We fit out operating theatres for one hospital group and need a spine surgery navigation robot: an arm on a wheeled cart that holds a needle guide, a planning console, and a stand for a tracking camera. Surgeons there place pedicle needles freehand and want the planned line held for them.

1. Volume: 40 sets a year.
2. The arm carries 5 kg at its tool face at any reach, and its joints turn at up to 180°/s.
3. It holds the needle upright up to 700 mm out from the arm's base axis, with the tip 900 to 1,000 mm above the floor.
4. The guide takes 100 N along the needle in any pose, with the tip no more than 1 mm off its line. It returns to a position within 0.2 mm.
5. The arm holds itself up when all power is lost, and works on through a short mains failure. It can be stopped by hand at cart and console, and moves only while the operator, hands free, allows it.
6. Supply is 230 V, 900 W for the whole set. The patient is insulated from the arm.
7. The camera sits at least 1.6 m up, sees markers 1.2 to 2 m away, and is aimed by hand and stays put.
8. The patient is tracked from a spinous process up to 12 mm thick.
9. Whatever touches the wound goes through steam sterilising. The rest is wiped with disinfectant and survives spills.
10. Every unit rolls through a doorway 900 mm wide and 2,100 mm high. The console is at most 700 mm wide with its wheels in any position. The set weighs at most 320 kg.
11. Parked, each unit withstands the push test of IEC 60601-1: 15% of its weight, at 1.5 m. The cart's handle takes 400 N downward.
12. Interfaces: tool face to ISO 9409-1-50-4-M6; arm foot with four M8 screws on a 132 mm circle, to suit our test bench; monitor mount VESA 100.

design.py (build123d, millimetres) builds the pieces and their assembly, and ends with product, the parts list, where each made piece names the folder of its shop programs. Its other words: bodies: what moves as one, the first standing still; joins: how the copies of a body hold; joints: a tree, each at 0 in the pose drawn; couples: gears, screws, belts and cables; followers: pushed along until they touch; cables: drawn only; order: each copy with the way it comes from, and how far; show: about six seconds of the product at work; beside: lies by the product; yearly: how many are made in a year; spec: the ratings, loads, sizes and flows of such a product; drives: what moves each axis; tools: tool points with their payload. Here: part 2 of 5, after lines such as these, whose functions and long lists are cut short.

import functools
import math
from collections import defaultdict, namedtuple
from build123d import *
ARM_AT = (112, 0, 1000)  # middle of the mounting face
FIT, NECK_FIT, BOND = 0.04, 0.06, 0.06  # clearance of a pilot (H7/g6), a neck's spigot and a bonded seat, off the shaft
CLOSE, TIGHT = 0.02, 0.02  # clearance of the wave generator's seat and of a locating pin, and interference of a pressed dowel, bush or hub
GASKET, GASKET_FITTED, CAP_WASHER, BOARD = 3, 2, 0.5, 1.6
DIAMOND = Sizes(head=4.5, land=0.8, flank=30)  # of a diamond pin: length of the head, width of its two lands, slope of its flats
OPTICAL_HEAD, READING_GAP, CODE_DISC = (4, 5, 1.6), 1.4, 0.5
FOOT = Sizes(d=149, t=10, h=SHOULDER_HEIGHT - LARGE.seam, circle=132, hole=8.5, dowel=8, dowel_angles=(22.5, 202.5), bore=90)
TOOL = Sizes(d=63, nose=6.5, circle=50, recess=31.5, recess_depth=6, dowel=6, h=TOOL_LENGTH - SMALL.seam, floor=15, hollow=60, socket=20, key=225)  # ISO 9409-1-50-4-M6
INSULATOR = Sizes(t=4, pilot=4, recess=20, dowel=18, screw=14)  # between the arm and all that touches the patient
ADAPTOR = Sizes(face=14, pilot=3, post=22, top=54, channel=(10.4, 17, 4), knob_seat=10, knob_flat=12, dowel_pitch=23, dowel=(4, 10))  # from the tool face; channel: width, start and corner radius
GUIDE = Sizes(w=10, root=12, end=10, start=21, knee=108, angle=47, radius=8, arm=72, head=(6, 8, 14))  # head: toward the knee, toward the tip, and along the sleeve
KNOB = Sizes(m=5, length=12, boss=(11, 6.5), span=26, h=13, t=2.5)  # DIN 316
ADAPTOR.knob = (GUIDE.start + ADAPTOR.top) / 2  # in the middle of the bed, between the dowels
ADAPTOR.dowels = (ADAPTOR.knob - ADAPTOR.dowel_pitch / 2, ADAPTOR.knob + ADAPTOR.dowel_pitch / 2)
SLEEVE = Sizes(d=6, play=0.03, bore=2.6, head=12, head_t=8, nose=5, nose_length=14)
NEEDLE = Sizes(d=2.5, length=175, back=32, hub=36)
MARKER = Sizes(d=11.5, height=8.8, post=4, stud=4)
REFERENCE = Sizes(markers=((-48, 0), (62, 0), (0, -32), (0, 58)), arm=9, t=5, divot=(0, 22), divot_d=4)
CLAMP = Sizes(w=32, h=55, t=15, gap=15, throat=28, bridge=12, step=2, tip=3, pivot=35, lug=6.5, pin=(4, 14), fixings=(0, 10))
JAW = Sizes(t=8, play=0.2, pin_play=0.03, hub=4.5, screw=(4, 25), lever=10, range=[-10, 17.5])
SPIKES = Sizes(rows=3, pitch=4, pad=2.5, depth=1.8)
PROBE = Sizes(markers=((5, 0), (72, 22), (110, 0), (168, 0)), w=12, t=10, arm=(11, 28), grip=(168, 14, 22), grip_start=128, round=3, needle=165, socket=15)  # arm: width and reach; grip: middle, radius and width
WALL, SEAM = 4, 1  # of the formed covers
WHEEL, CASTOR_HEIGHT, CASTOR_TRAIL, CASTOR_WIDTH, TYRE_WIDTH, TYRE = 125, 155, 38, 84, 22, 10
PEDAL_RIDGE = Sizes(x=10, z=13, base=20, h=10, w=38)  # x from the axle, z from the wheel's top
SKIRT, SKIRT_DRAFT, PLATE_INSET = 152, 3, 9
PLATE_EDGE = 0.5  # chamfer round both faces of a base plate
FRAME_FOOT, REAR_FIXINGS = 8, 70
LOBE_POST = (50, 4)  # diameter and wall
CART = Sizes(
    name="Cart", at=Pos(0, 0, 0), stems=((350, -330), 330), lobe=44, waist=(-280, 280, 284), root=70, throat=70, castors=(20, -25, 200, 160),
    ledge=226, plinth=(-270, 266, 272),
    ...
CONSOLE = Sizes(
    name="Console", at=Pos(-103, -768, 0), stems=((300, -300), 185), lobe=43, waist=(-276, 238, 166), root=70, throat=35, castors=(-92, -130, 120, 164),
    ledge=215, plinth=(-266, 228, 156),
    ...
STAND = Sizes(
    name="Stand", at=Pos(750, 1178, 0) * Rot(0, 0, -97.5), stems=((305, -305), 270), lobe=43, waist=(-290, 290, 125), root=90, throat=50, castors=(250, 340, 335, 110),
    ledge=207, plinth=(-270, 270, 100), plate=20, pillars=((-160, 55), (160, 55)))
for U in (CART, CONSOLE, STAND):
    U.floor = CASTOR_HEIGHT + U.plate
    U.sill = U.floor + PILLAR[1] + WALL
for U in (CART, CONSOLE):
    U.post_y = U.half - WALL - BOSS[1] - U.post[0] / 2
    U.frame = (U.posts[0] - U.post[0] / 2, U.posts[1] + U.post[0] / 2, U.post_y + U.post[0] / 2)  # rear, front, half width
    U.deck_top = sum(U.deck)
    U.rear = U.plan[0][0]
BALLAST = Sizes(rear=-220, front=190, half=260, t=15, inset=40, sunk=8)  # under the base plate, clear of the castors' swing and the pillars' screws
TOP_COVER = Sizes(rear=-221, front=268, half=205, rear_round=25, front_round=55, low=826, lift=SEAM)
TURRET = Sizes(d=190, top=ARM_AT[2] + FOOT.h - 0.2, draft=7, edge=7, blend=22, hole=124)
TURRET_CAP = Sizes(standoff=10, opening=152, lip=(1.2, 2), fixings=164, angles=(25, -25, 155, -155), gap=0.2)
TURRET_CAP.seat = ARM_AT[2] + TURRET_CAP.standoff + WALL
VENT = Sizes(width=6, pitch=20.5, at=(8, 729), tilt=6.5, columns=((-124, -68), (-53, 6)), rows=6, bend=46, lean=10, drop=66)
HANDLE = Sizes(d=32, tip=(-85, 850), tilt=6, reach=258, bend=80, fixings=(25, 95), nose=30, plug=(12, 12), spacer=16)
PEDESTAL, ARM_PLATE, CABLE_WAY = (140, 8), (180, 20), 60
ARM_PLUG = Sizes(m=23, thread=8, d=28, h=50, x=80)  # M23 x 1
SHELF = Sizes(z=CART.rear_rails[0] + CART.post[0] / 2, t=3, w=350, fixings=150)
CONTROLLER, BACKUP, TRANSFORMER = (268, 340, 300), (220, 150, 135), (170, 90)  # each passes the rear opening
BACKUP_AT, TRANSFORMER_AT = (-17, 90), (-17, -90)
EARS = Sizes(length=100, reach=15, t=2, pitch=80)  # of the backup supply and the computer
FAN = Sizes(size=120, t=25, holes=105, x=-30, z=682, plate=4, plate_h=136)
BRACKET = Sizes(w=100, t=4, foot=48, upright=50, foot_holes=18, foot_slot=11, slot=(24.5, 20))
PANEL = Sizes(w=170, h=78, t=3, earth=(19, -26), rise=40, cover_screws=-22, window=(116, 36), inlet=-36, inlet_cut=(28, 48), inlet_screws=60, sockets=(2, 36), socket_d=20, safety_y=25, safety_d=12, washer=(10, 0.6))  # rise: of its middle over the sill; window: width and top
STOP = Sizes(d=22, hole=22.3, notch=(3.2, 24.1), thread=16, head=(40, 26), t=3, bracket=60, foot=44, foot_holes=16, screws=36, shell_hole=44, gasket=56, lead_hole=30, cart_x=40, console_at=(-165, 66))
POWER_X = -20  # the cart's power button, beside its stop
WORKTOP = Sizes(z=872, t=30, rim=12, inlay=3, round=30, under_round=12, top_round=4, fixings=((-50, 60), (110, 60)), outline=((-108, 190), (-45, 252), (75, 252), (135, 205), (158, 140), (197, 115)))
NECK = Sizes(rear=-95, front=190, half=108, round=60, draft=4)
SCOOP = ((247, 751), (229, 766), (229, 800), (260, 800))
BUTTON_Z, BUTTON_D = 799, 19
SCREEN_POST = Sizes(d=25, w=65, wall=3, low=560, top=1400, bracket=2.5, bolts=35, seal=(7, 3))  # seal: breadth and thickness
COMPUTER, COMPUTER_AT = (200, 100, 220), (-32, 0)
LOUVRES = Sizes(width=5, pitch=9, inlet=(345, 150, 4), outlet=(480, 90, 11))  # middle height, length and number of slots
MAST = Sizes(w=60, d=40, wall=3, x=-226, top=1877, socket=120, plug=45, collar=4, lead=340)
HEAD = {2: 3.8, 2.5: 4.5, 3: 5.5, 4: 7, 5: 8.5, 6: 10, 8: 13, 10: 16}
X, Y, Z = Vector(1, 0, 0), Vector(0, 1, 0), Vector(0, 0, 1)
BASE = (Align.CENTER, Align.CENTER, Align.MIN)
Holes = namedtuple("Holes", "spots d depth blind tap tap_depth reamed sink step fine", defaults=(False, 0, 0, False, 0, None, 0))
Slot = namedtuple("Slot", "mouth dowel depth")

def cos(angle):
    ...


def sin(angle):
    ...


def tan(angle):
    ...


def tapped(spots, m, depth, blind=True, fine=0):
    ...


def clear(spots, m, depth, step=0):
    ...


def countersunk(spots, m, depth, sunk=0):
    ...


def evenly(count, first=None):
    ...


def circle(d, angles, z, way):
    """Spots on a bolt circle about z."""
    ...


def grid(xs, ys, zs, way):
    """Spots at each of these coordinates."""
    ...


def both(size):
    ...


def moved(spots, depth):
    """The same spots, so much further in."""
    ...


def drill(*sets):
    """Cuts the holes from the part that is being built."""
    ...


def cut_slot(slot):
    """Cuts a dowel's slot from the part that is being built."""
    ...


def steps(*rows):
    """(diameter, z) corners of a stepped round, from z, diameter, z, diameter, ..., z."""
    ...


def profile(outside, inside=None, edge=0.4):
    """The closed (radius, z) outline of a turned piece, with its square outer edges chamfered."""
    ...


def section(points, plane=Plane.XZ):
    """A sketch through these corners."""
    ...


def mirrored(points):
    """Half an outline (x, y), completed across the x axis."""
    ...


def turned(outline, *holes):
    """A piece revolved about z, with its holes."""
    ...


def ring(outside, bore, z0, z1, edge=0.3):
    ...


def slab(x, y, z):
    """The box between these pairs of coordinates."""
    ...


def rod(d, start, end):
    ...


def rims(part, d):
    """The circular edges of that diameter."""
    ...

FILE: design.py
def make_bush(hole, bore, wall):
    """A slit nylon snap bush that keeps wires off a hole's edge; its collar lies on z = 0."""
    barb = -wall - 0.1
    with BuildPart() as bush:
        revolve(section(profile([(hole - 0.3, barb - 0.7), (hole + 0.7, barb)] + steps(barb, hole - 0.1, 0, hole + 2, 0.8), steps(barb - 0.7, bore, 0.8), 0)), Axis.Z)
        with PolarLocations(0, 2, 0, 180):
            Box(2 * hole, 0.15 * hole, 2 * wall + 2, align=(Align.CENTER, Align.CENTER, Align.MAX), mode=Mode.SUBTRACT)
    return bush.part


def make_wire_grip(J, wire):
    """A rubber grommet in the board's bore that grips the three wires, so that they twist in the tube and not at their plug."""
    hole = J.board_bore
    with BuildPart() as grip:
        revolve(section(profile(steps(-1, hole + 1.2, 0, hole, BOARD, hole + 2, BOARD + 1.5), edge=0.3)), Axis.Z)
        with BuildSketch():
            SlotCenterToCenter(2 * (wire + 0.2), wire, rotation=90)
        extrude(amount=5, both=True, mode=Mode.SUBTRACT)
    return grip.part


def disc_hub(J):
    """Dished round the circlip and the magnet ring, it carries the code disc up to its head."""
    top = J.disc_z + CODE_DISC
    return (profile(steps(J.hub_z, J.hub_d, J.disc_z - 1.5, J.disc_d, J.disc_z, J.disc_bore - BOND, top), steps(J.hub_z, J.shaft_end, J.hub_top, J.dish, top), 0.2),
            tapped([(Vector(J.hub_d / 2, 0, J.hub_z + J.hub / 2), -X)], J.set_screw[0], (J.hub_d - J.shaft_end) / 2 + 0.5, blind=False))


def make_code_disc(J):
    return turned(ring(J.disc_d, J.disc_bore, J.disc_z, J.disc_z + CODE_DISC, 0))


def make_magnet_ring(J):
    return turned(ring(J.magnet_d, J.ring_seat, J.magnet_z, J.board - 1.9, 0))


def encoder_heads(J):
    """Under the board: the optical head over the code disc, the magnetic head over the ring."""
    return Vector(J.disc_d / 2 - 2.5, 0, 0).rotate(Axis.Z, 45), Vector(math.copysign(J.magnet_d / 2 - 1, -J.tube_plug), 0, 0)


def make_chip(w, d, h):
    with BuildPart() as chip:
        Box(w, d, h, align=(Align.CENTER, Align.CENTER, Align.MAX))
    return chip.part


def plug_length(P):
    return (P.ways + 0.5) * P.pitch


def make_plug(P):
    with BuildPart() as plug:
        with Locations((P.side, 0)):
            Box(P.depth, plug_length(P), 0.7 * P.height, align=BASE)
            Box(P.depth - 1.4, plug_length(P) - 1.2, P.height, align=BASE)
        with Locations((P.side + P.depth / 2, 0, 0.3 * P.height)):
            Box(1.4, P.pitch / 2, P.height, align=BASE, mode=Mode.SUBTRACT)
    return plug.part


def make_tool_socket():
    """M8 x 1 socket, eight pins."""
    return turned(profile(steps(-9, 8, 0, 11, 2, 8, 6), steps(-9, 0, 2, 5.5, 6)))


def make_socket_cap():
    return turned(profile(steps(2, 11, 8), steps(2, 8, 6.5, 0, 8), 0.5))


# ---------------------------------------------------------------- Needle guide
def tool_spots(z):
    return circle(TOOL.circle, evenly(4, 0), z, -Z)


def tool_dowel_hole(z, depth, under=0):
    return Holes(circle(TOOL.circle, [TOOL.key], z, -Z), TOOL.dowel - under, depth, reamed=True)


def insulator():
    I = INSULATOR
    return (profile(steps(-I.pilot, TOOL.recess - FIT, 0, TOOL.d, I.t), steps(-I.pilot, 0, 0, I.recess, I.t), 0.4), clear(tool_spots(I.t), 6, I.t), tool_dowel_hole(I.t, I.t))


def adaptor():
    A, t, floor = ADAPTOR, ADAPTOR.face - INSULATOR.t, ADAPTOR.post / 2 - GUIDE.root / 2
    return (profile(steps(INSULATOR.t - A.pilot, INSULATOR.recess - FIT, INSULATOR.t, TOOL.d, A.face, A.post, A.top), edge=0.6), clear(tool_spots(A.face), 6, t, 6.5), tool_dowel_hole(A.face, t, TIGHT),
            Holes(grid([0], [-GUIDE.root / 2], A.dowels[:1], -Y), A.dowel[0] + CLOSE, floor, reamed=True), clear(grid([0], [-GUIDE.root / 2], [A.knob], -Y), KNOB.m, floor))


def adaptor_slot():
    """For the guide bar's outer dowel."""
    A = ADAPTOR
    return Slot(Plane((0, -GUIDE.root / 2, A.dowels[1]), x_dir=Z, z_dir=Y), A.dowel[0], (A.post - GUIDE.root) / 2)


def channel_outline():
    """The guide bar's bed, in x and z."""
    width, start, radius = ADAPTOR.channel
    return Plane.XZ * Pos(0, start + ADAPTOR.top / 2) * rounded_between(-width / 2, width / 2, ADAPTOR.top / 2, radius)


def make_adaptor():
    A, (outline, *holes) = ADAPTOR, adaptor()
    with BuildPart() as piece:
        revolve(section(outline), Axis.Z)
        extrude(Pos(0, -GUIDE.root / 2, 0) * channel_outline(), A.post, dir=Y, mode=Mode.SUBTRACT)
        add(slab(both(A.post), (-A.knob_seat, -A.post), [A.knob + z for z in both(A.knob_flat / 2)]), mode=Mode.SUBTRACT)
        cut_slot(adaptor_slot())
        drill(*holes)
    return piece.part


# The bar lies along x from the tool face, and bends up. Under 100 N along the sleeve, its bending moves the needle's tip 0.5 mm off the line.
GUIDE_LEG = Plane(Pos(GUIDE.knee, 0, 0) * Rot(0, -GUIDE.angle, 0))
GUIDE_EYE = GUIDE_LEG.location * Pos(GUIDE.arm, 0, GUIDE.end / 2)


def guide_outline(stock=0):
    """In x and z, deepest at the root. stock: what is ground off the face that lies on the adaptor."""
    G, (back, tip, length) = GUIDE, GUIDE.head
    leg = lambda x, z: (G.knee + x * cos(G.angle) - z * sin(G.angle), x * sin(G.angle) + z * cos(G.angle))
    half, end, mitre = G.root / 2, G.end / 2, G.root / 2 * tan(G.angle / 2)
    inner, outer = (G.knee - mitre, half), (G.knee + mitre, -half - stock)
    head = [leg(G.arm - back, -end), leg(G.arm - back, end - length), leg(G.arm + tip, end - length), leg(G.arm + tip, end)]
    with BuildSketch() as outline:
        Polygon((G.start, -half - stock), outer, *head, leg(G.arm - back, end), inner, (G.start, half), align=None)
        for corner, radius in ((inner, G.radius), (outer, G.radius + G.root), *((point, 1.5) for point in head)):
            fillet(outline.vertices().sort_by_distance((*corner, 0))[0], radius)
    return outline.sketch


def guide_holes():
    A, (_, tip, length), seat = ADAPTOR, GUIDE.head, -GUIDE.root / 2
    side = (GUIDE_EYE * Pos(tip, 0, -length / 2)).position
    return [tapped(grid([A.knob], [0], [seat], Z), KNOB.m, GUIDE.root, blind=False), Holes(grid(A.dowels, [0], [seat], Z), A.dowel[0], 6, blind=True, reamed=True),
            Holes([(GUIDE_EYE.position, -GUIDE_LEG.z_dir)], SLEEVE.d, length, reamed=True), tapped([(side, -GUIDE_LEG.x_dir)], 3, tip - SLEEVE.d / 2 + 0.5, blind=False)]


def make_guide_bar():
    with BuildPart() as bar:
        extrude(Plane.XZ * guide_outline(), GUIDE.w / 2, both=True)
        drill(*guide_holes())
    return bar.part


def make_guide_knob():
    """A wing screw. Tightened by hand to 1.2 Nm, it holds the bar on its bed with 1.2 kN, against a pull of 145 N along the sleeve."""
    K, (d, height) = KNOB, KNOB.boss
    r = K.span / 5
    with BuildPart() as knob:
        revolve(section(profile(steps(-K.length, K.m, 0) + [(d, 0), (0.75 * d, height)])), Axis.Z)
        with BuildSketch(Plane.XZ):
            for side in (1, -1):
                SlotCenterPoint((side * (K.span / 2 - r - 1), K.h - r - 0.5), (side * (K.span / 2 - r), K.h - r), 2 * r)
        extrude(amount=K.t / 2, both=True)
    return knob.part


def sleeve():
    """It drops in from the surgeon's side, so that the needle's thrust seats its head."""
    S, shank = SLEEVE, GUIDE.head[2]
    tip = -shank - S.nose_length
    return (profile(steps(tip, S.nose, -shank, S.d - S.play, 0, S.head, S.head_t), steps(tip, S.bore, S.head_t), 0.3),
            tapped([(Vector(S.head / 2, 0, S.head_t / 2), -X)], 3, S.head, blind=False))


def make_thumb_screw():
    """M3 x 10, with a knurled head of 7 mm."""
    return turned(profile(steps(-10, 3, 0, 7, 3)))


def make_needle(length, back):
    r, tip = NEEDLE.d / 2, back - length
    return turned([(0, tip), (r, tip + 5), (r, back), (0, back)])


def make_needle_hub():
    N = NEEDLE
    return turned(profile(steps(N.back, 11, N.back + 4, 8, N.back + N.hub - 6, 13, N.back + N.hub), edge=1))


# ---------------------------------------------------------------- Tracked instruments
def make_marker():
    M = MARKER
    with BuildPart() as marker:
        revolve(section(profile(steps(-M.stud, 3, 0, M.post + 1, M.height), edge=0.3)), Axis.Z)
        with Locations((0, 0, M.height)):
            Sphere(M.d / 2)
    return marker.part


def marker_spots(S, z):
    return [(Vector(x, y, z), -Z) for x, y in S.markers]


def clamp_spots(z):
    return grid(CLAMP.fixings, [0], [z], -Z)


def reference_frame():
    """The cross that is clamped to a vertebra, so that the tracker follows the patient. The probe's tip is checked in its divot before each use."""
    R = REFERENCE
    with BuildSketch() as outline:
        for x, y in R.markers:
            SlotCenterPoint((x / 2, y / 2), (x, y), R.arm)
        RectangleRounded(CLAMP.w, CLAMP.t, 3)
    return (outline.sketch, R.t, tapped(marker_spots(R, R.t), 3, R.t, blind=False), countersunk(clamp_spots(R.t), 3, R.t), clear(grid([-JAW.lever], [0], [R.t], -Z), JAW.screw[0], R.t),
            Holes([(Vector(*R.divot, R.t), -Z)], 1, R.t, sink=R.divot_d))


def jaw_leg(side):
    """Corners of a leg, from the throat down over its pad and up its tapered back."""
    C, length = CLAMP, SPIKES.rows * SPIKES.pitch
    inner, pad = C.gap / 2, C.gap / 2 - SPIKES.pad
    return [(side * x, y) for x, y in ((inner, C.throat), (inner, length + SPIKES.pad), (pad, length), (pad, 0), (C.w / 2 - C.tip, 0), (C.w / 2, length))]


def spike_lines(side, t):
    """Roots of the crossed vee grooves that leave a pad as rows of spikes."""
    S, x = SPIKES, side * (CLAMP.gap / 2 - SPIKES.pad + SPIKES.depth)
    across = [((x, k * S.pitch, -2), (x, k * S.pitch, t + 2)) for k in range(S.rows + 1)]
    return across + [((x, -2, t / 2 + k * S.pitch), (x, S.rows * S.pitch + SPIKES.pad, t / 2 + k * S.pitch)) for k in (-1, 0, 1)]


def cut_spikes(side, t):
    for start, end in spike_lines(side, t):
        run = Vector(end) - Vector(start)
        vee = section([(0, 0), (SPIKES.pad, -SPIKES.pad), (SPIKES.pad, SPIKES.pad)], Plane(start, x_dir=-X * side, z_dir=run))
        extrude(vee, run.length, dir=run, mode=Mode.SUBTRACT)


def pivot_hole(t, d):
    return Holes([(Vector(0, CLAMP.pivot, t), -Z)], d, t, reamed=True)


def bone_clamp():
    """The fixed jaw, in one piece with the bridge that carries the reference frame and the fork for the moving jaw. It stands along y."""
    C, under = CLAMP, CLAMP.h - CLAMP.bridge
    top = [(C.w / 2, C.h), (C.step - C.w / 2, C.h), (C.step - C.w / 2, under), (-C.lug, under), (-C.lug, C.throat)]
    with BuildSketch() as outline:
        Polygon(*jaw_leg(1), *top, align=None)
        for corner, radius in zip((*top, jaw_leg(1)[0]), (1.5, 1.5, 1.5, 1, C.lug, 2)):
            fillet(outline.vertices().sort_by_distance((*corner, 0))[0], radius)
    spots = lambda xs: grid(xs, [C.h], [C.t / 2], -Y)
    return outline.sketch, C.t, pivot_hole(C.t, C.pin[0] - TIGHT), tapped(spots([-JAW.lever]), JAW.screw[0], C.bridge, blind=False), tapped(spots(C.fixings), 3, 6.5)


def fork_outline():
    """The moving jaw's slot, in y and z at its floor."""
    C, half = CLAMP, (JAW.t + JAW.play) / 2
    return Plane.YZ.offset(C.gap / 2) * Pos(0, C.t / 2) * rounded_between(C.throat - 2 * half, C.h - C.bridge, half, 3.2)


def make_bone_clamp():
    outline, t, *holes = bone_clamp()
    with BuildPart() as clamp:
        extrude(outline, t, dir=Z)
        extrude(fork_outline(), CLAMP.w, dir=-X, mode=Mode.SUBTRACT)
        cut_spikes(1, t)
        drill(*holes)
    return clamp.part


def clamp_jaw():
    """The screw bears on its shoulder from above: 1 Nm closes the spikes with 430 N, on a spinous process of up to 14 mm."""
    C, r = CLAMP, JAW.hub
    corner = (-C.w / 2, C.pivot + r)
    with BuildSketch() as outline:
        with BuildLine():
            Polyline((0, C.pivot - r), *jaw_leg(-1), corner, (0, C.pivot + r))
            ThreePointArc((0, C.pivot + r), (r, C.pivot), (0, C.pivot - r))
        make_face()
        for point in (corner, jaw_leg(-1)[0]):
            fillet(outline.vertices().sort_by_distance((*point, 0))[0], 2.5)
    return outline.sketch, JAW.t, pivot_hole(JAW.t, C.pin[0] + JAW.pin_play)


def make_clamp_jaw():
    outline, t, hole = clamp_jaw()
    with BuildPart() as jaw:
        extrude(outline, t, dir=Z)
        cut_spikes(-1, t)
        drill(hole)
    return jaw.part


PROBE_END = PROBE.grip[0] + PROBE.grip[1]


def probe_outlines():
    """The grip, the whole body and the side arm, in x and z."""
    P, (middle, radius, _) = PROBE, PROBE.grip
    small, slope = P.t / 2, 2 * math.degrees(math.atan2(radius - P.t / 2, middle - P.grip_start))
    tail, belly = ((x - r * sin(slope), -r - r * cos(slope)) for x, r in ((P.grip_start, small), (middle, radius)))
    throat = (tail[0] + (tail[1] + P.t) / tan(slope), -P.t)
    with BuildSketch(Plane.XZ) as grip:
        with BuildLine():
            Line(tail, belly), ThreePointArc(belly, (PROBE_END, -radius), (middle, 0))
            Line((middle, 0), (P.grip_start, 0)), ThreePointArc((P.grip_start, 0), (P.grip_start - small, -small), tail)
        make_face()
    with BuildSketch(Plane.XZ) as body:
        with BuildLine():
            Polyline((middle, 0), (0, 0), (0, -P.t), throat, belly), ThreePointArc(belly, (PROBE_END, -radius), (middle, 0))
        make_face()
        fillet(body.vertices().group_by(Axis.X)[0], 1.5)
        fillet(body.vertices().sort_by_distance((*throat, 0))[0], P.t)
    with BuildSketch(Plane.XZ) as arm:
        with Locations((P.markers[1][0], -small)):
            RectangleRounded(P.arm[0], P.t, 1.5)
    return grip.sketch, body.sketch, arm.sketch


def probe_holes():
    return tapped(marker_spots(PROBE, 0), 3, MARKER.stud + 1), Holes([(Vector(PROBE_END, 0, -PROBE.grip[1]), -X)], NEEDLE.d - TIGHT, PROBE.socket, blind=True, reamed=True)


def make_probe():
    """Its needle points at landmarks; put in the guide sleeve, it shows the tracker where the arm stands. Solid metal with a pressed needle, it stays true through the steam steriliser."""
    P, (grip, body, arm) = PROBE, probe_outlines()
    with BuildPart() as probe:
        extrude(grip, P.grip[2] / 2, both=True)
        fillet([edge for face in probe.faces().filter_by(Axis.Y) for edge in face.edges()], P.round)
        extrude(body, P.w / 2, both=True)
        extrude(arm, P.arm[1], dir=Y)
        drill(*probe_holes())
    return probe.part


# ---------------------------------------------------------------- Standard parts
@functools.cache
def make_screw(standard, m, length):
    tip, r = 0.1 * m, m / 2
    shank = [(0, -length), (r - tip, -length), (r, tip - length)]
    head, top = {"ISO4762": ([(r, 0), (HEAD[m] / 2, 0), (HEAD[m] / 2, 0.9 * m), (HEAD[m] / 2 - tip, m)], m),
                 "ISO7380": ([(r, 0), (0.95 * m, 0), (0.95 * m, 0.08 * m), (0.8 * m, 0.3 * m), (0.42 * m, 0.55 * m)], 0.55 * m),
                 "ISO10642": ([(r, -0.62 * m), (1.12 * m, 0)], 0), "ISO4026": ([(r, 0)], 0)}[standard]
    with BuildPart() as screw:
        revolve(section(shank + head + [(0, top)]), Axis.Z)
        with BuildSketch(Plane.XY.offset(top)):
            RegularPolygon({"ISO4762": 0.4, "ISO4026": 0.25}.get(standard, 0.31) * m, 6, major_radius=False)
        extrude(amount=-0.45 * m, mode=Mode.SUBTRACT)
    return screw.part


def make_nut(m, across, height, collar=0):
    with BuildPart() as nut:
        with BuildSketch():
            RegularPolygon(across / 2, 6, major_radius=False)
        extrude(amount=height)
        if collar:
            Cylinder(0.45 * across, height + collar, align=BASE)
        Cylinder(m / 2, height + collar, align=BASE, mode=Mode.SUBTRACT)
    return nut.part


def make_dowel(d, length):
    return turned(ring(d, 0, 0, length, 0.1 * d))


def make_diamond_pin(d, length):
    """It clocks a piece that a pilot centres: its head is relieved along x, which points at the pilot, and bears on two lands."""
    half = DIAMOND.land / 2 + d / 2 * tan(DIAMOND.flank)
    with BuildSketch() as head:
        Polygon((half, 0), (0, half / tan(DIAMOND.flank)), (-half, 0), (0, -half / tan(DIAMOND.flank)))
        Circle((d - CLOSE) / 2, mode=Mode.INTERSECT)
    with BuildPart() as pin:
        add(make_dowel(d, length))
        with BuildSketch(Plane.XY.offset(length)):
            Circle(d)
            add(head.sketch, mode=Mode.SUBTRACT)
        extrude(amount=-DIAMOND.head, mode=Mode.SUBTRACT)
    return pin.part


def make_insert(m, length):
    return turned(ring(m + 1, m, -length, 0, 0))


def make_o_ring(bore, cord):
    with BuildPart() as seal:
        Torus((bore + cord) / 2, cord / 2)
    return seal.part


# ---------------------------------------------------------------- Bases and castors
def stem_spots(U, z, way):
    return grid(U.stems[0], both(U.stems[1]), [z], way)


def pillar_spots(U, z, way):
    return [(Vector(x, side * y, z), way) for x, y in U.pillars for side in (1, -1)]


def rounded_between(rear, front, half, radius):
    with BuildSketch() as outline:
        with Locations(((rear + front) / 2, 0)):
            RectangleRounded(front - rear, 2 * half, radius)
    return outline.sketch


def base_outline(U, inset=0):
    """A rectangle with a tapered lobe over each castor."""
    rear, front, half = U.waist
    stems = [point for point, _ in stem_spots(U, 0, Z)]
    with BuildSketch() as outline:
        with Locations(((rear + front) / 2, 0)):
            Rectangle(front - rear - 90, 2 * half)
            Rectangle(front - rear, 2 * half - 90)
        for tip in stems:
            root = Vector(front - U.root if tip.X > 0 else rear + U.root, math.copysign(half - 70, tip.Y))
            along = (tip - root).normalized()
            across = Z.cross(along)
            flanks = [tip + (along * sin(10) + across * side * cos(10)) * U.lobe for side in (1, -1)]
            roots = [root + across * side * (U.lobe / cos(10) + (tip - root).length * tan(10)) for side in (1, -1)]
            with BuildLine():
                Polyline(flanks[0], *roots, flanks[1])
                ThreePointArc(flanks[0], tip + along * U.lobe, flanks[1])
            make_face()
        fillet([v for v in outline.vertices() if min((Vector(v) - tip).length for tip in stems) > U.lobe + 0.1], U.throat)
        if inset:
            offset(amount=-inset)
    return outline.sketch


@functools.cache
def base_form(U, inset):
    rear, front, half = U.plinth
    with BuildPart() as plinth:
        extrude(Pos(0, 0, U.ledge - 10) * rounded_between(rear + inset, front - inset, half - inset, 45 - inset), U.sill - inset - U.ledge + 10, taper=5)
        fillet(plinth.edges().group_by(Axis.Z)[-1], 8 - inset)
    with BuildPart() as form:
        extrude(Pos(0, 0, SKIRT - 20) * base_outline(U, inset), U.ledge - inset - SKIRT + 20, dir=Z, taper=SKIRT_DRAFT)
        fillet(form.edges().group_by(Axis.Z)[-1], 9 - inset)
        add(plinth.part)
    return form.part


def base_opening(U):
    if U is STAND:
        return rounded_between(MAST.x - MAST.d / 2 - 2, MAST.x + MAST.d / 2 + 2, MAST.w / 2 + 2, 4)
    return rounded_between(U.frame[0] - 7, U.frame[1] + 7, U.frame[2] + 7, 8)


def make_base_cover(U):
    with BuildPart() as cover:
        add(base_form(U, 0))
        add(base_form(U, WALL), mode=Mode.SUBTRACT)
        split(bisect_by=Plane.XY.offset(SKIRT))
        extrude(base_opening(U), 300, mode=Mode.SUBTRACT)
    return cover.part


def make_lobe_post(U):
    """Bonded under a lobe of the cover, it takes a foot's weight down to the plate."""
    d, wall = LOBE_POST
    return turned(ring(d, d - 2 * wall, 0, U.ledge - WALL - U.floor, 0))


def foot_spots(U, z):
    inward = U.post[0] / 2 + 20
    return grid((U.posts[0] + inward, U.posts[1] - inward), both(U.post_y - inward), [z], -Z)


def corner_spots(at, size, z, way, inset):
    return grid([at[0] + x for x in both(size[0] / 2 - inset)], [at[1] + y for y in both(size[1] / 2 - inset)], [z], way)


def ear_spots(at, size, z):
    return grid([at[0] + x for x in both(EARS.pitch / 2)], [at[1] + y for y in both((size[1] + EARS.reach) / 2)], [z], -Z)


def earth_spot(U, z):
    return Vector(U.posts[0] + U.post[0] / 2 + 18, 0, z), -Z


def ballast_spots(z):
    B = BALLAST
    return grid((B.rear + B.inset, B.front - B.inset), both(B.half - B.inset), [z], Z)


def ballast():
    """It keeps the cart on its wheels with the arm stretched."""
    B = BALLAST
    return rounded_between(B.rear, B.front, B.half, 10), B.t, clear(ballast_spots(0), 8, B.t, B.sunk)


def plate_holes(U):
    """Castor stems, cover pillars, and what stands on the plate."""
    holes = [tapped(stem_spots(U, 0, Z), 12, U.plate, blind=False), clear(pillar_spots(U, 0, Z), 5, U.plate)]
    if U is STAND:
        return holes + [clear(grid([MAST.x], both(MAST.w / 4), [0], Z), 8, U.plate)]
    holes += [tapped(foot_spots(U, U.plate), 8, U.plate, blind=False), tapped([earth_spot(U, U.plate)], 5, U.plate, blind=False)]
    if U is CART:
        return holes + [tapped(ear_spots(BACKUP_AT, BACKUP, U.plate), 5, U.plate, blind=False), tapped([(Vector(*TRANSFORMER_AT, U.plate), -Z)], 8, U.plate, blind=False),
                        tapped(ballast_spots(0), 8, U.plate, blind=False)]
    return holes + [tapped(ear_spots(COMPUTER_AT, COMPUTER, U.plate), 5, U.plate, blind=False)]


def flat_piece(outline, thickness, *holes):
    with BuildPart() as piece:
        extrude(outline, thickness, dir=Z)
        drill(*holes)
    return piece.part


def base_plate(U):
    return base_outline(U, PLATE_INSET), U.plate, *plate_holes(U)


def make_base_plate(U):
    outline, thickness, *holes = base_plate(U)
    with BuildPart() as plate:
        extrude(outline, thickness, dir=Z)
        chamfer([edge for face in plate.faces().filter_by(Axis.Z) for edge in face.edges()], PLATE_EDGE)
        drill(*holes)
    return plate.part


def spacer(size):
    """A round with M5 in both ends."""
    d, length = size
    ends = [(Vector(0, 0, length), -Z), (Vector(0, 0, 0), Z)]
    return (ring(d, 0, 0, length, 0.5), *([tapped([end], 5, 16) for end in ends] if length > 40 else [tapped(ends[:1], 5, length, blind=False)]))


AXLE = Vector(CASTOR_TRAIL, 0, WHEEL / 2)
CASTOR_STUD = 12


def make_castor_stem():
    return turned(profile(steps(CASTOR_HEIGHT - 35, 18, CASTOR_HEIGHT - 7, 40, CASTOR_HEIGHT, 12, CASTOR_HEIGHT + CASTOR_STUD), edge=0.5))


def make_castor_body():
    gap, top = CASTOR_WIDTH - 2 * TYRE_WIDTH - 2, CASTOR_HEIGHT - 7.5
    with BuildPart() as body:
        add(rod(WHEEL - 6, AXLE - Y * gap / 2, AXLE + Y * gap / 2))
        fillet(body.edges().filter_by(GeomType.CIRCLE), 4)
        with BuildSketch(Plane.XY.offset(WHEEL / 2)):
            with Locations((CASTOR_TRAIL / 2, 0)):
                SlotCenterToCenter(CASTOR_TRAIL + 12, gap - 2)
        extrude(amount=top - 4 - WHEEL / 2)
        revolve(section(ring(58, 0, WHEEL + 1, top, 2)), Axis.Z)
        add([rod(18.2, (0, 0, CASTOR_HEIGHT - 35.5), (0, 0, top)), rod(10.2, AXLE - Y * 30, AXLE + Y * 30)], mode=Mode.SUBTRACT)
    return body.part


def castor_wheels(outline):
    with BuildPart() as wheels:
        for side in (1, -1):
            revolve(section(outline, Plane(AXLE, x_dir=X, z_dir=-Z * side)), Axis(AXLE, Y))
    return wheels.part


def make_castor_wheels():
    r, inner, outer = WHEEL / 2 - TYRE, CASTOR_WIDTH / 2 - TYRE_WIDTH, CASTOR_WIDTH / 2
    return castor_wheels([(0, 0), (5, 0), (5, inner), (r, inner), (r, outer - 1), (r - 2, outer + 0.5), (r / 2, outer + 2), (0, outer + 2.5)])


def make_castor_tyre():
    with BuildPart() as tyre:
        revolve(section(ring(WHEEL, WHEEL - 2 * TYRE, 0, TYRE_WIDTH - 1, 0)), Axis.Z)
        fillet([e for e in tyre.edges().filter_by(GeomType.CIRCLE) if e.radius > WHEEL / 2 - 1], 5)
    return tyre.part


def make_castor_pedal():
    with BuildPart() as pedal:
        with BuildSketch(Plane.XY.offset(WHEEL + 5)):
            with Locations((CASTOR_TRAIL + 42, 0)):
                RectangleRounded(76, 48, 16)
        extrude(amount=11)
        fillet(pedal.edges().group_by(Axis.Z)[-1], 4)
        with BuildSketch(Plane.XZ), Locations((CASTOR_TRAIL + PEDAL_RIDGE.x, WHEEL + PEDAL_RIDGE.z)):
            Trapezoid(PEDAL_RIDGE.base, PEDAL_RIDGE.h, 70, 40, align=(Align.MIN, Align.MIN))
        extrude(amount=PEDAL_RIDGE.w / 2, both=True)
        add(make_castor_body(), mode=Mode.SUBTRACT)
    return pedal.part


def make_ribbed_pedal():
    """The arm cart's castors have a ribbed tread that curves down over the wheels."""
    arc = lambda r, a: (AXLE.X + r * cos(a), AXLE.Z + r * sin(a))
    ribs = [arc(WHEEL / 2 + lift, a + turn) for a in range(28, 76, 8) for lift, turn in ((12, 0), (15, 1.5), (15, 4), (12, 5.5))]
    with BuildPart() as pedal:
        extrude(section(ribs + [arc(WHEEL / 2 + 20, 88)] + [arc(WHEEL / 2 + 3, a) for a in range(88, 27, -10)]), 30, both=True)
        add(make_castor_body(), mode=Mode.SUBTRACT)
    return pedal.part


# ---------------------------------------------------------------- Cabinets
@functools.cache
def cabinet_core(U):
    """The cabinet's facets, set in by the radius of its edges."""
    (x0, z0), (x1, z1) = U.side[:2]
    behind = (x0 - 100, z0 - 100 * (z1 - z0) / (x1 - x0))
    with BuildPart() as core:
        with BuildSketch(Plane.XY.offset(U.sill - 60)):
            with BuildLine():
                Polyline(*mirrored(U.plan))
                ThreePointArc(U.plan[-1], (U.nose, 0), (U.plan[-1][0], -U.plan[-1][1]))
            make_face()
            offset(amount=-U.round, kind=Kind.INTERSECTION)
        extrude(amount=1000, dir=Z)
        with BuildSketch(Plane.XZ):
            with BuildLine():
                Polyline(U.brow[-1], (U.brow[-1][0] + 30, 0), (behind[0], 0), behind, *U.side[1:])
                ThreePointArc(U.side[-1], *U.brow)
            make_face()
            offset(amount=-U.round, kind=Kind.INTERSECTION)
        extrude(amount=U.half, both=True, mode=Mode.INTERSECT)
        for side in (1, -1):
            for a, b, rise in zip(U.band, U.band[1:], U.band_rise):
                out = (Vector(a[1] - b[1], 0, b[0] - a[0]).normalized() + Y * side * rise).normalized()
                split(bisect_by=Plane(Vector(a[0], side * U.half, a[1]) - out * U.round, z_dir=out), keep=Keep.BOTTOM)
    return core.part


@functools.cache
def cabinet_form(U, inset):
    with BuildPart() as form:
        add(cabinet_core(U))
        offset(amount=U.round - inset)
    return form.part


@functools.cache
def front_form(U, inset):
    """The cabinet with its knee recess, and the console's scoop."""
    R = U.recess
    flanks = [(Vector(R.floor, 0, R.top), Vector(-R.rise, 0, 1))]
    for side in (1, -1):
        flanks += [(Vector(R.floor, side * R.half, 0), Vector(-R.flare, side, 0)), (Vector(R.floor, side * (R.half - R.corner), R.top), Vector(-0.8 * (R.rise + R.flare), side, 1))]
    with BuildPart() as recess:
        add(slab((R.floor + U.round, R.floor + 100), both(2 * U.half), (U.sill - 90, 950)))
        for point, out in flanks:
            split(bisect_by=Plane(point - out.normalized() * U.round, z_dir=out), keep=Keep.BOTTOM)
        offset(amount=U.round + inset)
    with BuildPart() as form:
        add(cabinet_form(U, inset))
        split(bisect_by=Plane.XY.offset(U.sill - 30))
        add(recess.part, mode=Mode.SUBTRACT)
        fillet([e for e in form.edges(Select.NEW) if e.bounding_box().max.Z > U.sill], 8 - inset)
        if U is CONSOLE:
            with BuildSketch(Plane.XZ):
                add(section(SCOOP, Plane.XY))
                if inset:
                    offset(amount=inset)
            extrude(amount=U.half, both=True, mode=Mode.SUBTRACT)
    return form.part


def shell(form, U, x, y):
    """The part of the cabinet's wall that lies between these seams."""
    with BuildPart() as wall:
        add(form(U, 0))
        add(slab(x, y, (U.sill + SEAM / 2, U.top - SEAM / 2)), mode=Mode.INTERSECT)
        add(form(U, WALL), mode=Mode.SUBTRACT)
    return wall.part


def side_plane(U, side):
    """x and z of the cart, laid on a side wall."""
    return Plane.XZ.offset(-side * U.half)


def vent_lines(side):
    """Middle lines of the slots: two columns, whose two top rows turn down at the front."""
    V = VENT
    place = side_plane(CART, side).location * Pos(*V.at) * Rot(0, 0, -V.tilt)
    line = lambda a, b: Edge.make_line(a, b)
    lines = [[line((x0, -row * V.pitch), (x1, -row * V.pitch))] for column, (x0, x1) in enumerate(V.columns) for row in range(V.rows) if row > 1 or not column]
    for row, (end, restart) in enumerate(((60, 42), (62, 30))):
        r = V.bend - row * V.pitch
        at = lambda a: (r * cos(a), r * sin(a) - V.bend)
        lines += [[line((V.columns[1][0], -row * V.pitch), at(90)), Edge.make_three_point_arc(at(90), at((90 + end) / 2), at(end))],
                  [Edge.make_three_point_arc(at(restart), at((restart + V.lean) / 2), at(V.lean)), line(at(V.lean), Vector(at(V.lean)) + Vector(sin(V.lean), -cos(V.lean)) * V.drop)]]
    return [Wire(edges).moved(place) for edges in lines]


def panel_line(side):
    """The shadow line round the side panel."""
    U = CART
    (x0, z0), (x1, z1), (x2, z2) = U.band
    drop = U.panel_line + 4
    corner = (x1 - drop / 2, z1 - drop)
    end = (U.seam - 3, corner[1] + (U.seam - 3 - corner[0]) * (z2 - z1) / (x2 - x1))
    with BuildLine() as line:
        FilletPolyline((x0 + 22, z0 - drop - 3), corner, end, radius=40)
    return line.wire().moved(side_plane(U, side).location)


def slot_along(wire, width, normal):
    """A slot's face about its middle line."""
    edges = wire.order_edges()
    beside = lambda e, t, side: e.position_at(t) + normal.cross(e.tangent_at(t)) * (side * width / 2)
    rim = [Edge.make_line(beside(e, 0, s), beside(e, 1, s)) if e.geom_type == GeomType.LINE else Edge.make_three_point_arc(*(beside(e, t, s) for t in (0, 0.5, 1))) for e in edges for s in (1, -1)]
    rim += [Edge.make_three_point_arc(beside(e, t, 1), e.position_at(t) + e.tangent_at(t) * (way * width / 2), beside(e, t, -1)) for e, t, way in ((edges[0], 0, -1), (edges[-1], 1, 1))]
    return Face(Wire(rim))


HANDLE_PLANE = Plane(Pos(HANDLE.tip[0], 0, HANDLE.tip[1]) * Rot(0, HANDLE.tilt, 0))
HANDLE_Y = CART.half + HANDLE.d / 2
PANEL_LINE = (1.5, 1)


def handle_spots(side, y):
    return [(HANDLE_PLANE.from_local_coords((-x, side * y, 0)), Y * side) for x in HANDLE.fixings]


def handle_clearance(side):
    return Holes(handle_spots(side, CART.half - WALL), HANDLE.spacer + 2, WALL)


BRACKET_REACH = BRACKET.foot + 2 * BRACKET.t


def console_roof(x, y):
    """The place on the console's sloping top over that point."""
    (x0, z0), (x1, z1) = CONSOLE.side[1:]
    return Plane((x, y, z0 + (x - x0) * (z1 - z0) / (x1 - x0)), x_dir=(x1 - x0, 0, z1 - z0), z_dir=(z0 - z1, 0, x1 - x0)).location


def stop_spot(U):
    """Where the stop button passes the cover's outside."""
    if U is CART:
        return Vector(STOP.cart_x, U.half, U.deck_top + 2 * STOP.t + STOP.bracket / 2), -Y
    roof = Plane(console_roof(*STOP.console_at))
    return roof.origin, -roof.z_dir

def stop_seat(U):
    """The middle of the button's hole in its bracket, a gasket's thickness under the cover."""
    return moved([stop_spot(U)], WALL + GASKET_FITTED)[0][0]


def cart_button_spot():
    return stop_spot(CART)[0] + X * (POWER_X - STOP.cart_x), -Y


def button_holes(U):
    """In the cart's left shell and the console's top. The cover lifts off over the stop button's head."""
    if U is CONSOLE:
        return [Holes([(stop_spot(U)[0] + Z, -Z)], STOP.shell_hole, WALL + 2)]
    return [Holes([stop_spot(U)], STOP.shell_hole, WALL), Holes([cart_button_spot()], BUTTON_D + 0.5, WALL)]


def make_side_shell(U, side):
    with BuildPart() as piece:
        add(shell(cabinet_form, U, (-400, U.seam - SEAM / 2), (side * (U.split[1] + SEAM / 2), side * 400)))
        if U is CART:
            for wire in vent_lines(side):
                extrude(slot_along(wire, VENT.width, Y), WALL + 1, dir=-Y * side, mode=Mode.SUBTRACT)
            extrude(slot_along(panel_line(side), PANEL_LINE[0], Y), PANEL_LINE[1], dir=-Y * side, mode=Mode.SUBTRACT)
            drill(handle_clearance(side))
            if side > 0:
                drill(*button_holes(U))
    return piece.part


def front_notch(U):
    """Where the top cover lies over the front shell, in y and z."""
    return Plane.YZ * Pos(0, U.notch + 150) * rounded_between(-U.split[1], U.split[1], 150, 30)


def button_spot():
    """The console's power button, square to the shoulder."""
    point, normal = max([hit for face in cabinet_form(CONSOLE, 0).faces() for hit in face.find_intersection_points(Axis((0, 0, BUTTON_Z), X))], key=lambda hit: hit[0].X)
    return point, -normal


def make_front_shell(U):
    with BuildPart() as piece:
        add(shell(front_form, U, (U.seam + SEAM / 2, 400), both(400)))
        if U.notch:
            extrude(front_notch(U), 400, dir=X, mode=Mode.SUBTRACT)
        else:
            drill(Holes(moved([button_spot()], -1), BUTTON_D + 0.5, WALL + 3))
    return piece.part


def rear_spots(x, z, way):
    return grid([x], both(REAR_FIXINGS), [z], way)


def panel_level(U):
    return U.sill + PANEL.rise


def rear_window(U):
    """A notch, open below, in front of the connector panel."""
    width, top = PANEL.window
    return Plane.YZ.offset(U.rear) * Pos(0, panel_level(U) + top - PANEL.h / 2 - 10) * rounded_between(-width / 2, width / 2, PANEL.h / 2 + 10, 4)


def console_fan_spots(x, way):
    return grid([x], both(FAN.holes / 2), [LOUVRES.outlet[0] + z for z in both(FAN.holes / 2)], way)


def rear_holes(U):
    """The cover's own screws, and room for the heads of the panel's."""
    own = rear_spots(U.rear, U.rear_rails[1], X) + rear_spots(U.rear, panel_level(U) + PANEL.cover_screws, X)
    return [clear(own, 5, WALL), Holes(rear_spots(U.rear, U.rear_rails[0], X), 11, WALL)] + [clear(console_fan_spots(U.rear, X), 4, WALL)] * (U is CONSOLE)


def make_rear_shell(U):
    with BuildPart() as piece:
        add(shell(cabinet_form, U, (-400, U.split[0]), both(U.split[1] - SEAM / 2)))
        extrude(rear_window(U), WALL + 1, dir=X, mode=Mode.SUBTRACT)
        if U is CONSOLE:
            with BuildSketch(Plane.YZ.offset(U.rear)):
                for z, length, count in (LOUVRES.inlet, LOUVRES.outlet):
                    with Locations((0, z)), GridLocations(0, LOUVRES.pitch, 1, count):
                        SlotOverall(length, LOUVRES.width)
            extrude(amount=WALL, mode=Mode.SUBTRACT)
        drill(*rear_holes(U))
    return piece.part


def turret_radius(z):
    return TURRET.d / 2 + (TURRET.top - z) * tan(TURRET.draft)


@functools.cache
def top_cover_form(inset):
    T, top = TURRET, TURRET_CAP.seat - inset
    with BuildPart() as form:
        add(cabinet_form(CART, inset - WALL - TOP_COVER.lift))
        split(bisect_by=Plane.XY.offset(TOP_COVER.low - 20))
        with Locations((ARM_AT[0], 0, T.top - 200)):
            Cone(turret_radius(T.top - 200) - inset, turret_radius(top) - inset, top - T.top + 200, align=BASE)
        fillet([e for e in form.edges(Select.NEW) if e.center().Z > TOP_COVER.low], T.blend + inset)
        fillet(form.edges().group_by(Axis.Z)[-1], T.edge - inset)
    return form.part


def top_cover_outline():
    C = TOP_COVER
    with BuildSketch() as outline:
        Polygon(*mirrored(((C.rear, C.half), (C.front, C.half)))[::-1], align=None)
        fillet(outline.vertices().group_by(Axis.X)[0], C.rear_round)
        fillet(outline.vertices().group_by(Axis.X)[-1], C.front_round)
    return outline.sketch


def turret_spots(z, way):
    return [(point + X * ARM_AT[0], way) for point, _ in circle(TURRET_CAP.fixings, TURRET_CAP.angles, z, way)]


def make_top_cover():
    with BuildPart() as cover:
        add(top_cover_form(0))
        extrude(Pos(0, 0, TOP_COVER.low) * top_cover_outline(), 300, dir=Z, mode=Mode.INTERSECT)
        add(top_cover_form(WALL), mode=Mode.SUBTRACT)
        drill(Holes([(Vector(ARM_AT[0], 0, TURRET_CAP.seat), -Z)], TURRET_CAP.opening, WALL), clear(turret_spots(TURRET_CAP.seat, -Z), 5, WALL))
    return cover.part


def make_turret_cap():
    """The half on +x, about the arm's axis; its lip closes over the top cover's edge."""
    T, C, (lip, drop) = TURRET, TURRET_CAP, TURRET_CAP.lip
    rim, roof = turret_radius(C.seat - drop), T.top - WALL
    with BuildPart() as cap:
        revolve(section([(T.hole / 2, roof), (C.opening / 2, roof), (C.opening / 2, C.seat), (rim - lip - drop, C.seat), (rim - lip, C.seat - drop), (rim, C.seat - drop), (T.d / 2, T.top), (T.hole / 2, T.top)]), Axis.Z)
        fillet(rims(cap, T.d), T.edge)
        split(bisect_by=Plane.YZ.offset(C.gap / 2))
        drill(countersunk(circle(C.fixings, C.angles[:2], T.top, -Z), 5, T.top - C.seat))
    return cap.part


@functools.cache
def console_top_form(inset):
    N, low = NECK, CONSOLE.top - 20
    grow = (CONSOLE.top - low) * tan(N.draft) - inset
    with BuildPart() as neck:
        extrude(Pos(0, 0, low) * rounded_between(N.rear - grow, N.front + grow, N.half + grow, N.round + grow), WORKTOP.z - inset - low, taper=N.draft)
        fillet(neck.edges().group_by(Axis.Z)[-1], 9 - inset)
    with BuildPart() as form:
        add(cabinet_form(CONSOLE, inset))
        split(bisect_by=Plane.XY.offset(low))
        corners = [(x, side * y) for side, run in ((-1, CONSOLE.plan[2::-1]), (1, CONSOLE.plan[:3])) for x, y in run]
        for a, b in zip(corners, corners[1:]):
            out = Z.cross(Vector(b) - Vector(a)).normalized()
            split(bisect_by=Plane(Vector(*a, CONSOLE.top - 1) - out * inset, z_dir=out + Z * tan(N.draft)), keep=Keep.BOTTOM)
        add(neck.part)
        fillet([e for e in form.edges(Select.NEW) if e.center().Z > low + 1], 3 + inset)
    return form.part


POST_X = CONSOLE.frame[0] - SCREEN_POST.d / 2


def post_opening():
    return rounded_between(POST_X - SCREEN_POST.d / 2 - 1.5, POST_X + SCREEN_POST.d / 2 + 1.5, SCREEN_POST.w / 2 + 1.5, 4)


def post_seal():
    """Stretched round the screen post and stuck to the console's top, it keeps spills off the mains inlet below."""
    P, (breadth, t) = SCREEN_POST, SCREEN_POST.seal
    with BuildSketch() as outline:
        RectangleRounded(P.d + 2 * breadth, P.w + 2 * breadth, 1.5 * P.wall + breadth)
        RectangleRounded(P.d - 0.6, P.w - 0.6, 1.5 * P.wall - 0.3, mode=Mode.SUBTRACT)
    return outline.sketch, t


def worktop_spots(z, way):
    return [(Vector(x, side * y, z), way) for x, y in WORKTOP.fixings for side in (1, -1)]


def make_console_top():
    with BuildPart() as top:
        add(console_top_form(0))
        split(bisect_by=Plane.XY.offset(CONSOLE.top + SEAM / 2))
        add(console_top_form(WALL), mode=Mode.SUBTRACT)
        extrude(post_opening(), 1000, mode=Mode.SUBTRACT)
        drill(clear(worktop_spots(WORKTOP.z, -Z), 5, WALL), *button_holes(CONSOLE))
    return top.part


# ---------------------------------------------------------------- Frames
# A length of box tube along z: width (x), height (y), wall, length.
Tube = namedtuple("Tube", "w h wall length")
KEY_HOLE, RIVET_NUT = 10, (7, 12)


def tube_section(T):
    with BuildSketch() as sketch:
        RectangleRounded(T.w, T.h, 1.5 * T.wall)
        RectangleRounded(T.w - 2 * T.wall, T.h - 2 * T.wall, 0.5 * T.wall, mode=Mode.SUBTRACT)
    return sketch.sketch


def box_tube(T, *holes):
    return flat_piece(tube_section(T), T.length, *holes)


def square(U, length):
    return Tube(U.post[0], U.post[0], U.post[1], length)


def wall_fixings(U, spots):
    """A screw's hole in one wall of a tube, and a way for its head and key in the wall opposite, so that it clamps solid metal."""
    size, wall = U.post
    return clear(spots, 5, wall), Holes([(point + way * size, -way) for point, way in spots], KEY_HOLE, wall)


def frame_post(U):
    size, wall = U.post
    low = U.floor + FRAME_FOOT
    holes = [*wall_fixings(U, grid([0], [size / 2], [z - low for z in U.side_fixings], -Y))]
    if U is CART:
        holes.append(tapped(grid([0], [size / 2], [FAN.z + z - low for z in both(FAN.holes / 2)], -Y), 4, wall, blind=False))
    return square(U, U.deck[0] - low), *holes


def rear_rail(U):
    """The cart's takes the shelf on its top, the console's the screen post on a rivet nut."""
    (size, wall), length = U.post, 2 * U.post_y - U.post[0]
    carries = tapped(grid([0], [-size / 2], [length / 2 + y for y in both(SHELF.fixings)], Y), 4, wall, blind=False) if U is CART else Holes(grid([-size / 2], [0], [length / 2], X), RIVET_NUT[0], wall)
    return square(U, length), *wall_fixings(U, grid([-size / 2], [0], [length / 2 + y for y in both(REAR_FIXINGS)], X)), carries


def front_rail(U):
    length = 2 * U.post_y + (U.post[0] if U is CONSOLE else -U.post[0])
    return square(U, length), *wall_fixings(U, grid([U.post[0] / 2], [0], [length / 2 + y for y in both(U.front_fixings)], -X))


def make_rivet_nut():
    """M5, flush head."""
    return turned(ring(RIVET_NUT[0] + 0.04, 5, -RIVET_NUT[1], 0, 0))


def frame_earth_spot(U, z):
    return Vector(U.posts[0], -45, z), -Z


def frame_foot(U):
    rear, front, half = U.frame
    bar = U.post[0] + 10
    with BuildSketch() as outline:
        add(rounded_between(rear - 5, front + 5, half + 5, 6))
        add(rounded_between(rear + bar, front - bar, half - bar, 70), mode=Mode.SUBTRACT)
    return outline.sketch, FRAME_FOOT, clear(foot_spots(U, FRAME_FOOT), 8, FRAME_FOOT), tapped([frame_earth_spot(U, FRAME_FOOT)], 5, FRAME_FOOT, blind=False)


BRACKET_X = HANDLE.tip[0] - sum(HANDLE.fixings) / 2 * cos(HANDLE.tilt)
BRACKET_PITCH = HANDLE.fixings[1] - HANDLE.fixings[0]
BRACKET_Y = CART.half - WALL - BRACKET_REACH


def bracket_spots(z, sides=(1, -1)):
    return grid([BRACKET_X + x for x in both(BRACKET_PITCH / 2)], [side * (BRACKET_Y + BRACKET.foot_holes) for side in sides], [z], -Z)


def stop_bracket_spots(U, z):
    place = stop_bracket_place(U)
    return [(Vector(*tuple((place * Pos(STOP.foot_holes, y)).position)[:2], z), -Z) for y in both(STOP.screws / 2)]


def deck(U):
    with BuildSketch() as outline:
        add(rounded_between(*U.frame, 1.5 * U.post[1]))
        if U is CART:
            with Locations((ARM_AT[0], 0)):
                Circle(PEDESTAL[0] / 2 + 12)
                Circle(CABLE_WAY / 2, mode=Mode.SUBTRACT)
        else:
            with Locations(STOP.console_at):
                Circle(STOP.lead_hole / 2, mode=Mode.SUBTRACT)
    t = U.deck[1]
    return (outline.sketch, t, tapped(stop_bracket_spots(U, t), 6, t, blind=False),
            tapped(bracket_spots(t), 6, t, blind=False) if U is CART else clear(worktop_spots(t, -Z), 5, t))


PEDESTAL_LENGTH = ARM_AT[2] - ARM_PLATE[1] - CART.deck_top


def make_pedestal():
    return turned(ring(PEDESTAL[0], PEDESTAL[0] - 2 * PEDESTAL[1], 0, PEDESTAL_LENGTH, 0))


def arm_plate():
    """The arm's wires hang free through its bore, which passes their plug."""
    d, t = ARM_PLATE
    return (ring(d, CABLE_WAY, -t, 0, 1), tapped(circle(FOOT.circle, evenly(4, 0), 0, -Z), 8, 13), Holes(circle(FOOT.circle, FOOT.dowel_angles, 0, -Z), FOOT.dowel, 10, blind=True, reamed=True),
            tapped(circle(TURRET_CAP.fixings, TURRET_CAP.angles, 0, -Z), 5, 10))


def make_arm_plug():
    P = ARM_PLUG
    return turned(profile(steps(-P.thread, P.m, 0, P.d, 0.4 * P.h, P.m, 0.8 * P.h, 16, P.h), edge=0.8))


FRAME_X = sum(CART.posts) / 2


def shelf_spots(z):
    return grid(CART.posts[:1], both(SHELF.fixings), [z], -Z)


def controller_spots(z):
    return corner_spots((FRAME_X, 0), CONTROLLER, z, Z, 45)


def shelf():
    """It lies on the lower rails, is screwed to the rear one, and slides out backward with the controller."""
    return rounded_between(*CART.frame[:2], SHELF.w / 2, 6), SHELF.t, clear(shelf_spots(SHELF.t), 4, SHELF.t), clear(controller_spots(0), 5, SHELF.t)


def fan_spots(z, way):
    return grid([FAN.x + x for x in both(FAN.holes / 2)], both(FAN.holes / 2), [z], way)


def fan_plate():
    with BuildSketch() as outline:
        add(rounded_between(*CART.frame[:2], FAN.plate_h / 2, 6))
        with Locations((FAN.x, 0)):
            Circle(FAN.size / 2 - 2, mode=Mode.SUBTRACT)
    return outline.sketch, FAN.plate, clear(grid(CART.posts, both(FAN.holes / 2), [0], Z), 4, FAN.plate), tapped(fan_spots(0, Z), 4, FAN.plate, blind=False)


def inlet_spots(z):
    return grid([PANEL.inlet], both(PANEL.inlet_screws / 2), [z], -Z)


def connector_panel():
    """x across and y up. It ends under the lower rear rail's top, so that all units slide out over it."""
    P = PANEL
    with BuildSketch() as outline:
        RectangleRounded(P.w, P.h, 6)
        with Locations((P.inlet, 0)):
            RectangleRounded(*P.inlet_cut, 2, mode=Mode.SUBTRACT)
        with Locations(*[(x, 0) for x in P.sockets]):
            Circle(P.socket_d / 2 + 0.2, mode=Mode.SUBTRACT)
        with Locations(*[(x, P.safety_y) for x in P.sockets]):
            Circle(P.safety_d / 2 + 0.2, mode=Mode.SUBTRACT)
    return (outline.sketch, P.t, clear(grid(both(REAR_FIXINGS), [CART.rear_rails[0] - panel_level(CART)], [P.t], -Z), 5, P.t), tapped(inlet_spots(P.t), 3, P.t, blind=False),
            tapped([(Vector(*P.earth, P.t), -Z), *grid(both(REAR_FIXINGS), [P.cover_screws], [P.t], -Z)], 5, P.t, blind=False))


# A bent strip along x: thickness (also the inside radius), width, straight legs, turns between them (up is positive), and (leg, x, y, diameter, slot length) of its holes.
Strip = namedtuple("Strip", "t width legs turns holes")


def leg_planes(S):
    places = [Location()]
    for length, angle in zip(S.legs, S.turns):
        pivot = 2 * S.t if angle > 0 else -S.t
        places.append(places[-1] * Pos(length, 0, pivot) * Rot(0, -angle, 0) * Pos(0, 0, -pivot))
    return [Plane(place) for place in places]


def leg_outline(S, leg):
    with BuildSketch() as outline:
        Rectangle(S.legs[leg], S.width, align=(Align.MIN, Align.CENTER))
        if leg in (0, len(S.legs) - 1):
            fillet(outline.vertices().group_by(Axis.X)[-1 if leg else 0], 6)
        for on, x, y, d, length in S.holes:
            if on == leg:
                with Locations((x, y)):
                    SlotOverall(length, d, mode=Mode.SUBTRACT) if length else Circle(d / 2, mode=Mode.SUBTRACT)
    return outline.sketch


def folded(S):
    with BuildPart() as strip:
        for leg, plane in enumerate(leg_planes(S)):
            extrude(plane * leg_outline(S, leg), S.t, dir=plane.z_dir)
            for angle in S.turns[leg:leg + 1]:
                end = Face(Wire.make_polygon([plane.from_local_coords((S.legs[leg], y, z)) for y, z in ((-S.width / 2, 0), (S.width / 2, 0), (S.width / 2, S.t), (-S.width / 2, S.t))]))
                revolve(end, Axis(plane.from_local_coords((S.legs[leg], 0, 2 * S.t if angle > 0 else -S.t)), plane.y_dir * (-1 if angle > 0 else 1)), abs(angle))
    return strip.part


HANDLE_BRACKET = Strip(BRACKET.t, BRACKET.w, (BRACKET.foot, BRACKET.upright), (90,),
                       [hole for y in both(BRACKET_PITCH / 2) for hole in ((0, BRACKET.foot_holes, y, 6.6, BRACKET.foot_slot), (1, BRACKET.slot[0], y, 9, BRACKET.slot[1]))])


def stop_bracket(U):
    """A foot on the deck, and a last leg behind the cover that takes the button: the cart's is an angle, the console's a Z."""
    S, (width, overall) = STOP, STOP.notch
    middle, legs, turns = S.bracket / 2, (S.foot, S.bracket), (90,)
    if U is CONSOLE:
        slope = stop_spot(U)[1].get_angle(-Z)
        upright = stop_seat(U).Z - U.deck_top - 2 * S.t - 2 * S.t * cos(slope) - middle * sin(slope)
        legs, turns = (S.foot, round(upright, 1), S.bracket), (90, round(slope, 1) - 90)
    last = len(legs) - 1
    return Strip(S.t, S.bracket, legs, turns, [(0, S.foot_holes, y, 6.6, BRACKET.foot_slot) for y in both(S.screws / 2)]
                 + [(last, middle, 0, S.hole, 0), (last, middle + overall - S.hole / 2 - width, 0, width, 2 * width)])


def stop_face(U):
    """The button's place on its bracket, with x toward the notch."""
    place = leg_planes(stop_bracket(U))[-1].location * Pos(STOP.bracket / 2, 0, 0)
    return place * Rot(180, 0, 0) if U is CART else place * Pos(0, 0, STOP.t)


def stop_bracket_place(U):
    turn = Rot(0, 0, 90 if U is CART else 180)
    shift = stop_seat(U) - (turn * stop_face(U)).position
    return Pos(shift.X, shift.Y, U.deck_top) * turn


def stop_gasket():
    """Stuck to the bracket, it closes the gap round the button against spills."""
    with BuildSketch() as outline:
        Circle(STOP.gasket / 2)
        Circle(STOP.shell_hole / 2, mode=Mode.SUBTRACT)
    return outline.sketch, GASKET


# ---------------------------------------------------------------- Arm cart: handle and bought units
def handle_path():
    """From one tip round the back to the other, in the handle's own plane."""
    with BuildLine() as path:
        FilletPolyline((0, -HANDLE_Y), (-HANDLE.reach, -HANDLE_Y), (-HANDLE.reach, HANDLE_Y), (0, HANDLE_Y), radius=HANDLE.bend)
    return path.wire()


def handle_holes():
    return (tapped([spot for side in (1, -1) for spot in grid([-x for x in HANDLE.fixings], [side * CART.half], [0], Y * side)], 8, 19)._replace(sink=HANDLE.spacer),
            Holes(grid([0], both(HANDLE_Y), [0], -X), HANDLE.plug[0], HANDLE.plug[1] + 1, blind=True))


def handle_spacer():
    """It passes through the side shell into a countersink, so that the handle is clamped to its bracket through metal alone."""
    d, nose = HANDLE.spacer, 10
    top = WALL + (d - nose) / 2
    return profile([(d, 0), (d, WALL), (nose, top)], steps(0, 8.5, top), 0.3)


def make_handle():
    with BuildPart() as handle:
        with BuildSketch(Plane.YZ):
            with Locations((-HANDLE_Y, 0)):
                Circle(HANDLE.d / 2)
        sweep(path=handle_path())
        drill(*handle_holes())
    return handle.part


def make_handle_end():
    """A nose that runs out into the side wall, which lies toward its -x."""
    H = HANDLE
    with BuildPart() as end:
        for z, d in ((0, H.d), (0.35 * H.nose, 0.93 * H.d), (0.7 * H.nose, 0.68 * H.d), (H.nose, 0.25 * H.d)):
            with BuildSketch(Plane.XY.offset(z)):
                with Locations(((d - H.d) / 2 + 0.03 * z, 0)):
                    Ellipse(d / 2, (d + H.d) / 4 - 0.01)
        loft()
        add(rod(H.plug[0] - 0.3, (0, 0, -H.plug[1]), (0, 0, 0)))
    return end.part


def cased(size, radius, *holes):
    """A bought unit in a sheet steel case, standing on z = 0."""
    with BuildPart() as case:
        Box(*size, align=BASE)
        fillet(case.edges().filter_by(Axis.Z), radius)
        drill(*holes)
    return case.part


def eared(size):
    """A cased unit with an ear on each side, screwed down from above."""
    with BuildPart() as unit:
        add(cased(size, 5))
        with BuildSketch():
            RectangleRounded(EARS.length, size[1] + 2 * EARS.reach, 4)
        extrude(amount=EARS.t)
        drill(clear(ear_spots((0, 0), size, EARS.t), 5, EARS.t))
    return unit.part


CONTROLLER_THREADS = Holes(corner_spots((0, 0), CONTROLLER, 0, Z, 45), 5, 12)
CONTROLLER_SOCKET = Holes([(Vector(ARM_PLUG.x, 0, CONTROLLER[2]), -Z)], ARM_PLUG.m, ARM_PLUG.thread + 2, fine=1)
TRANSFORMER_BOLT = clear([(Vector(0, 0, TRANSFORMER[1]), -Z)], 8, TRANSFORMER[1], 8)
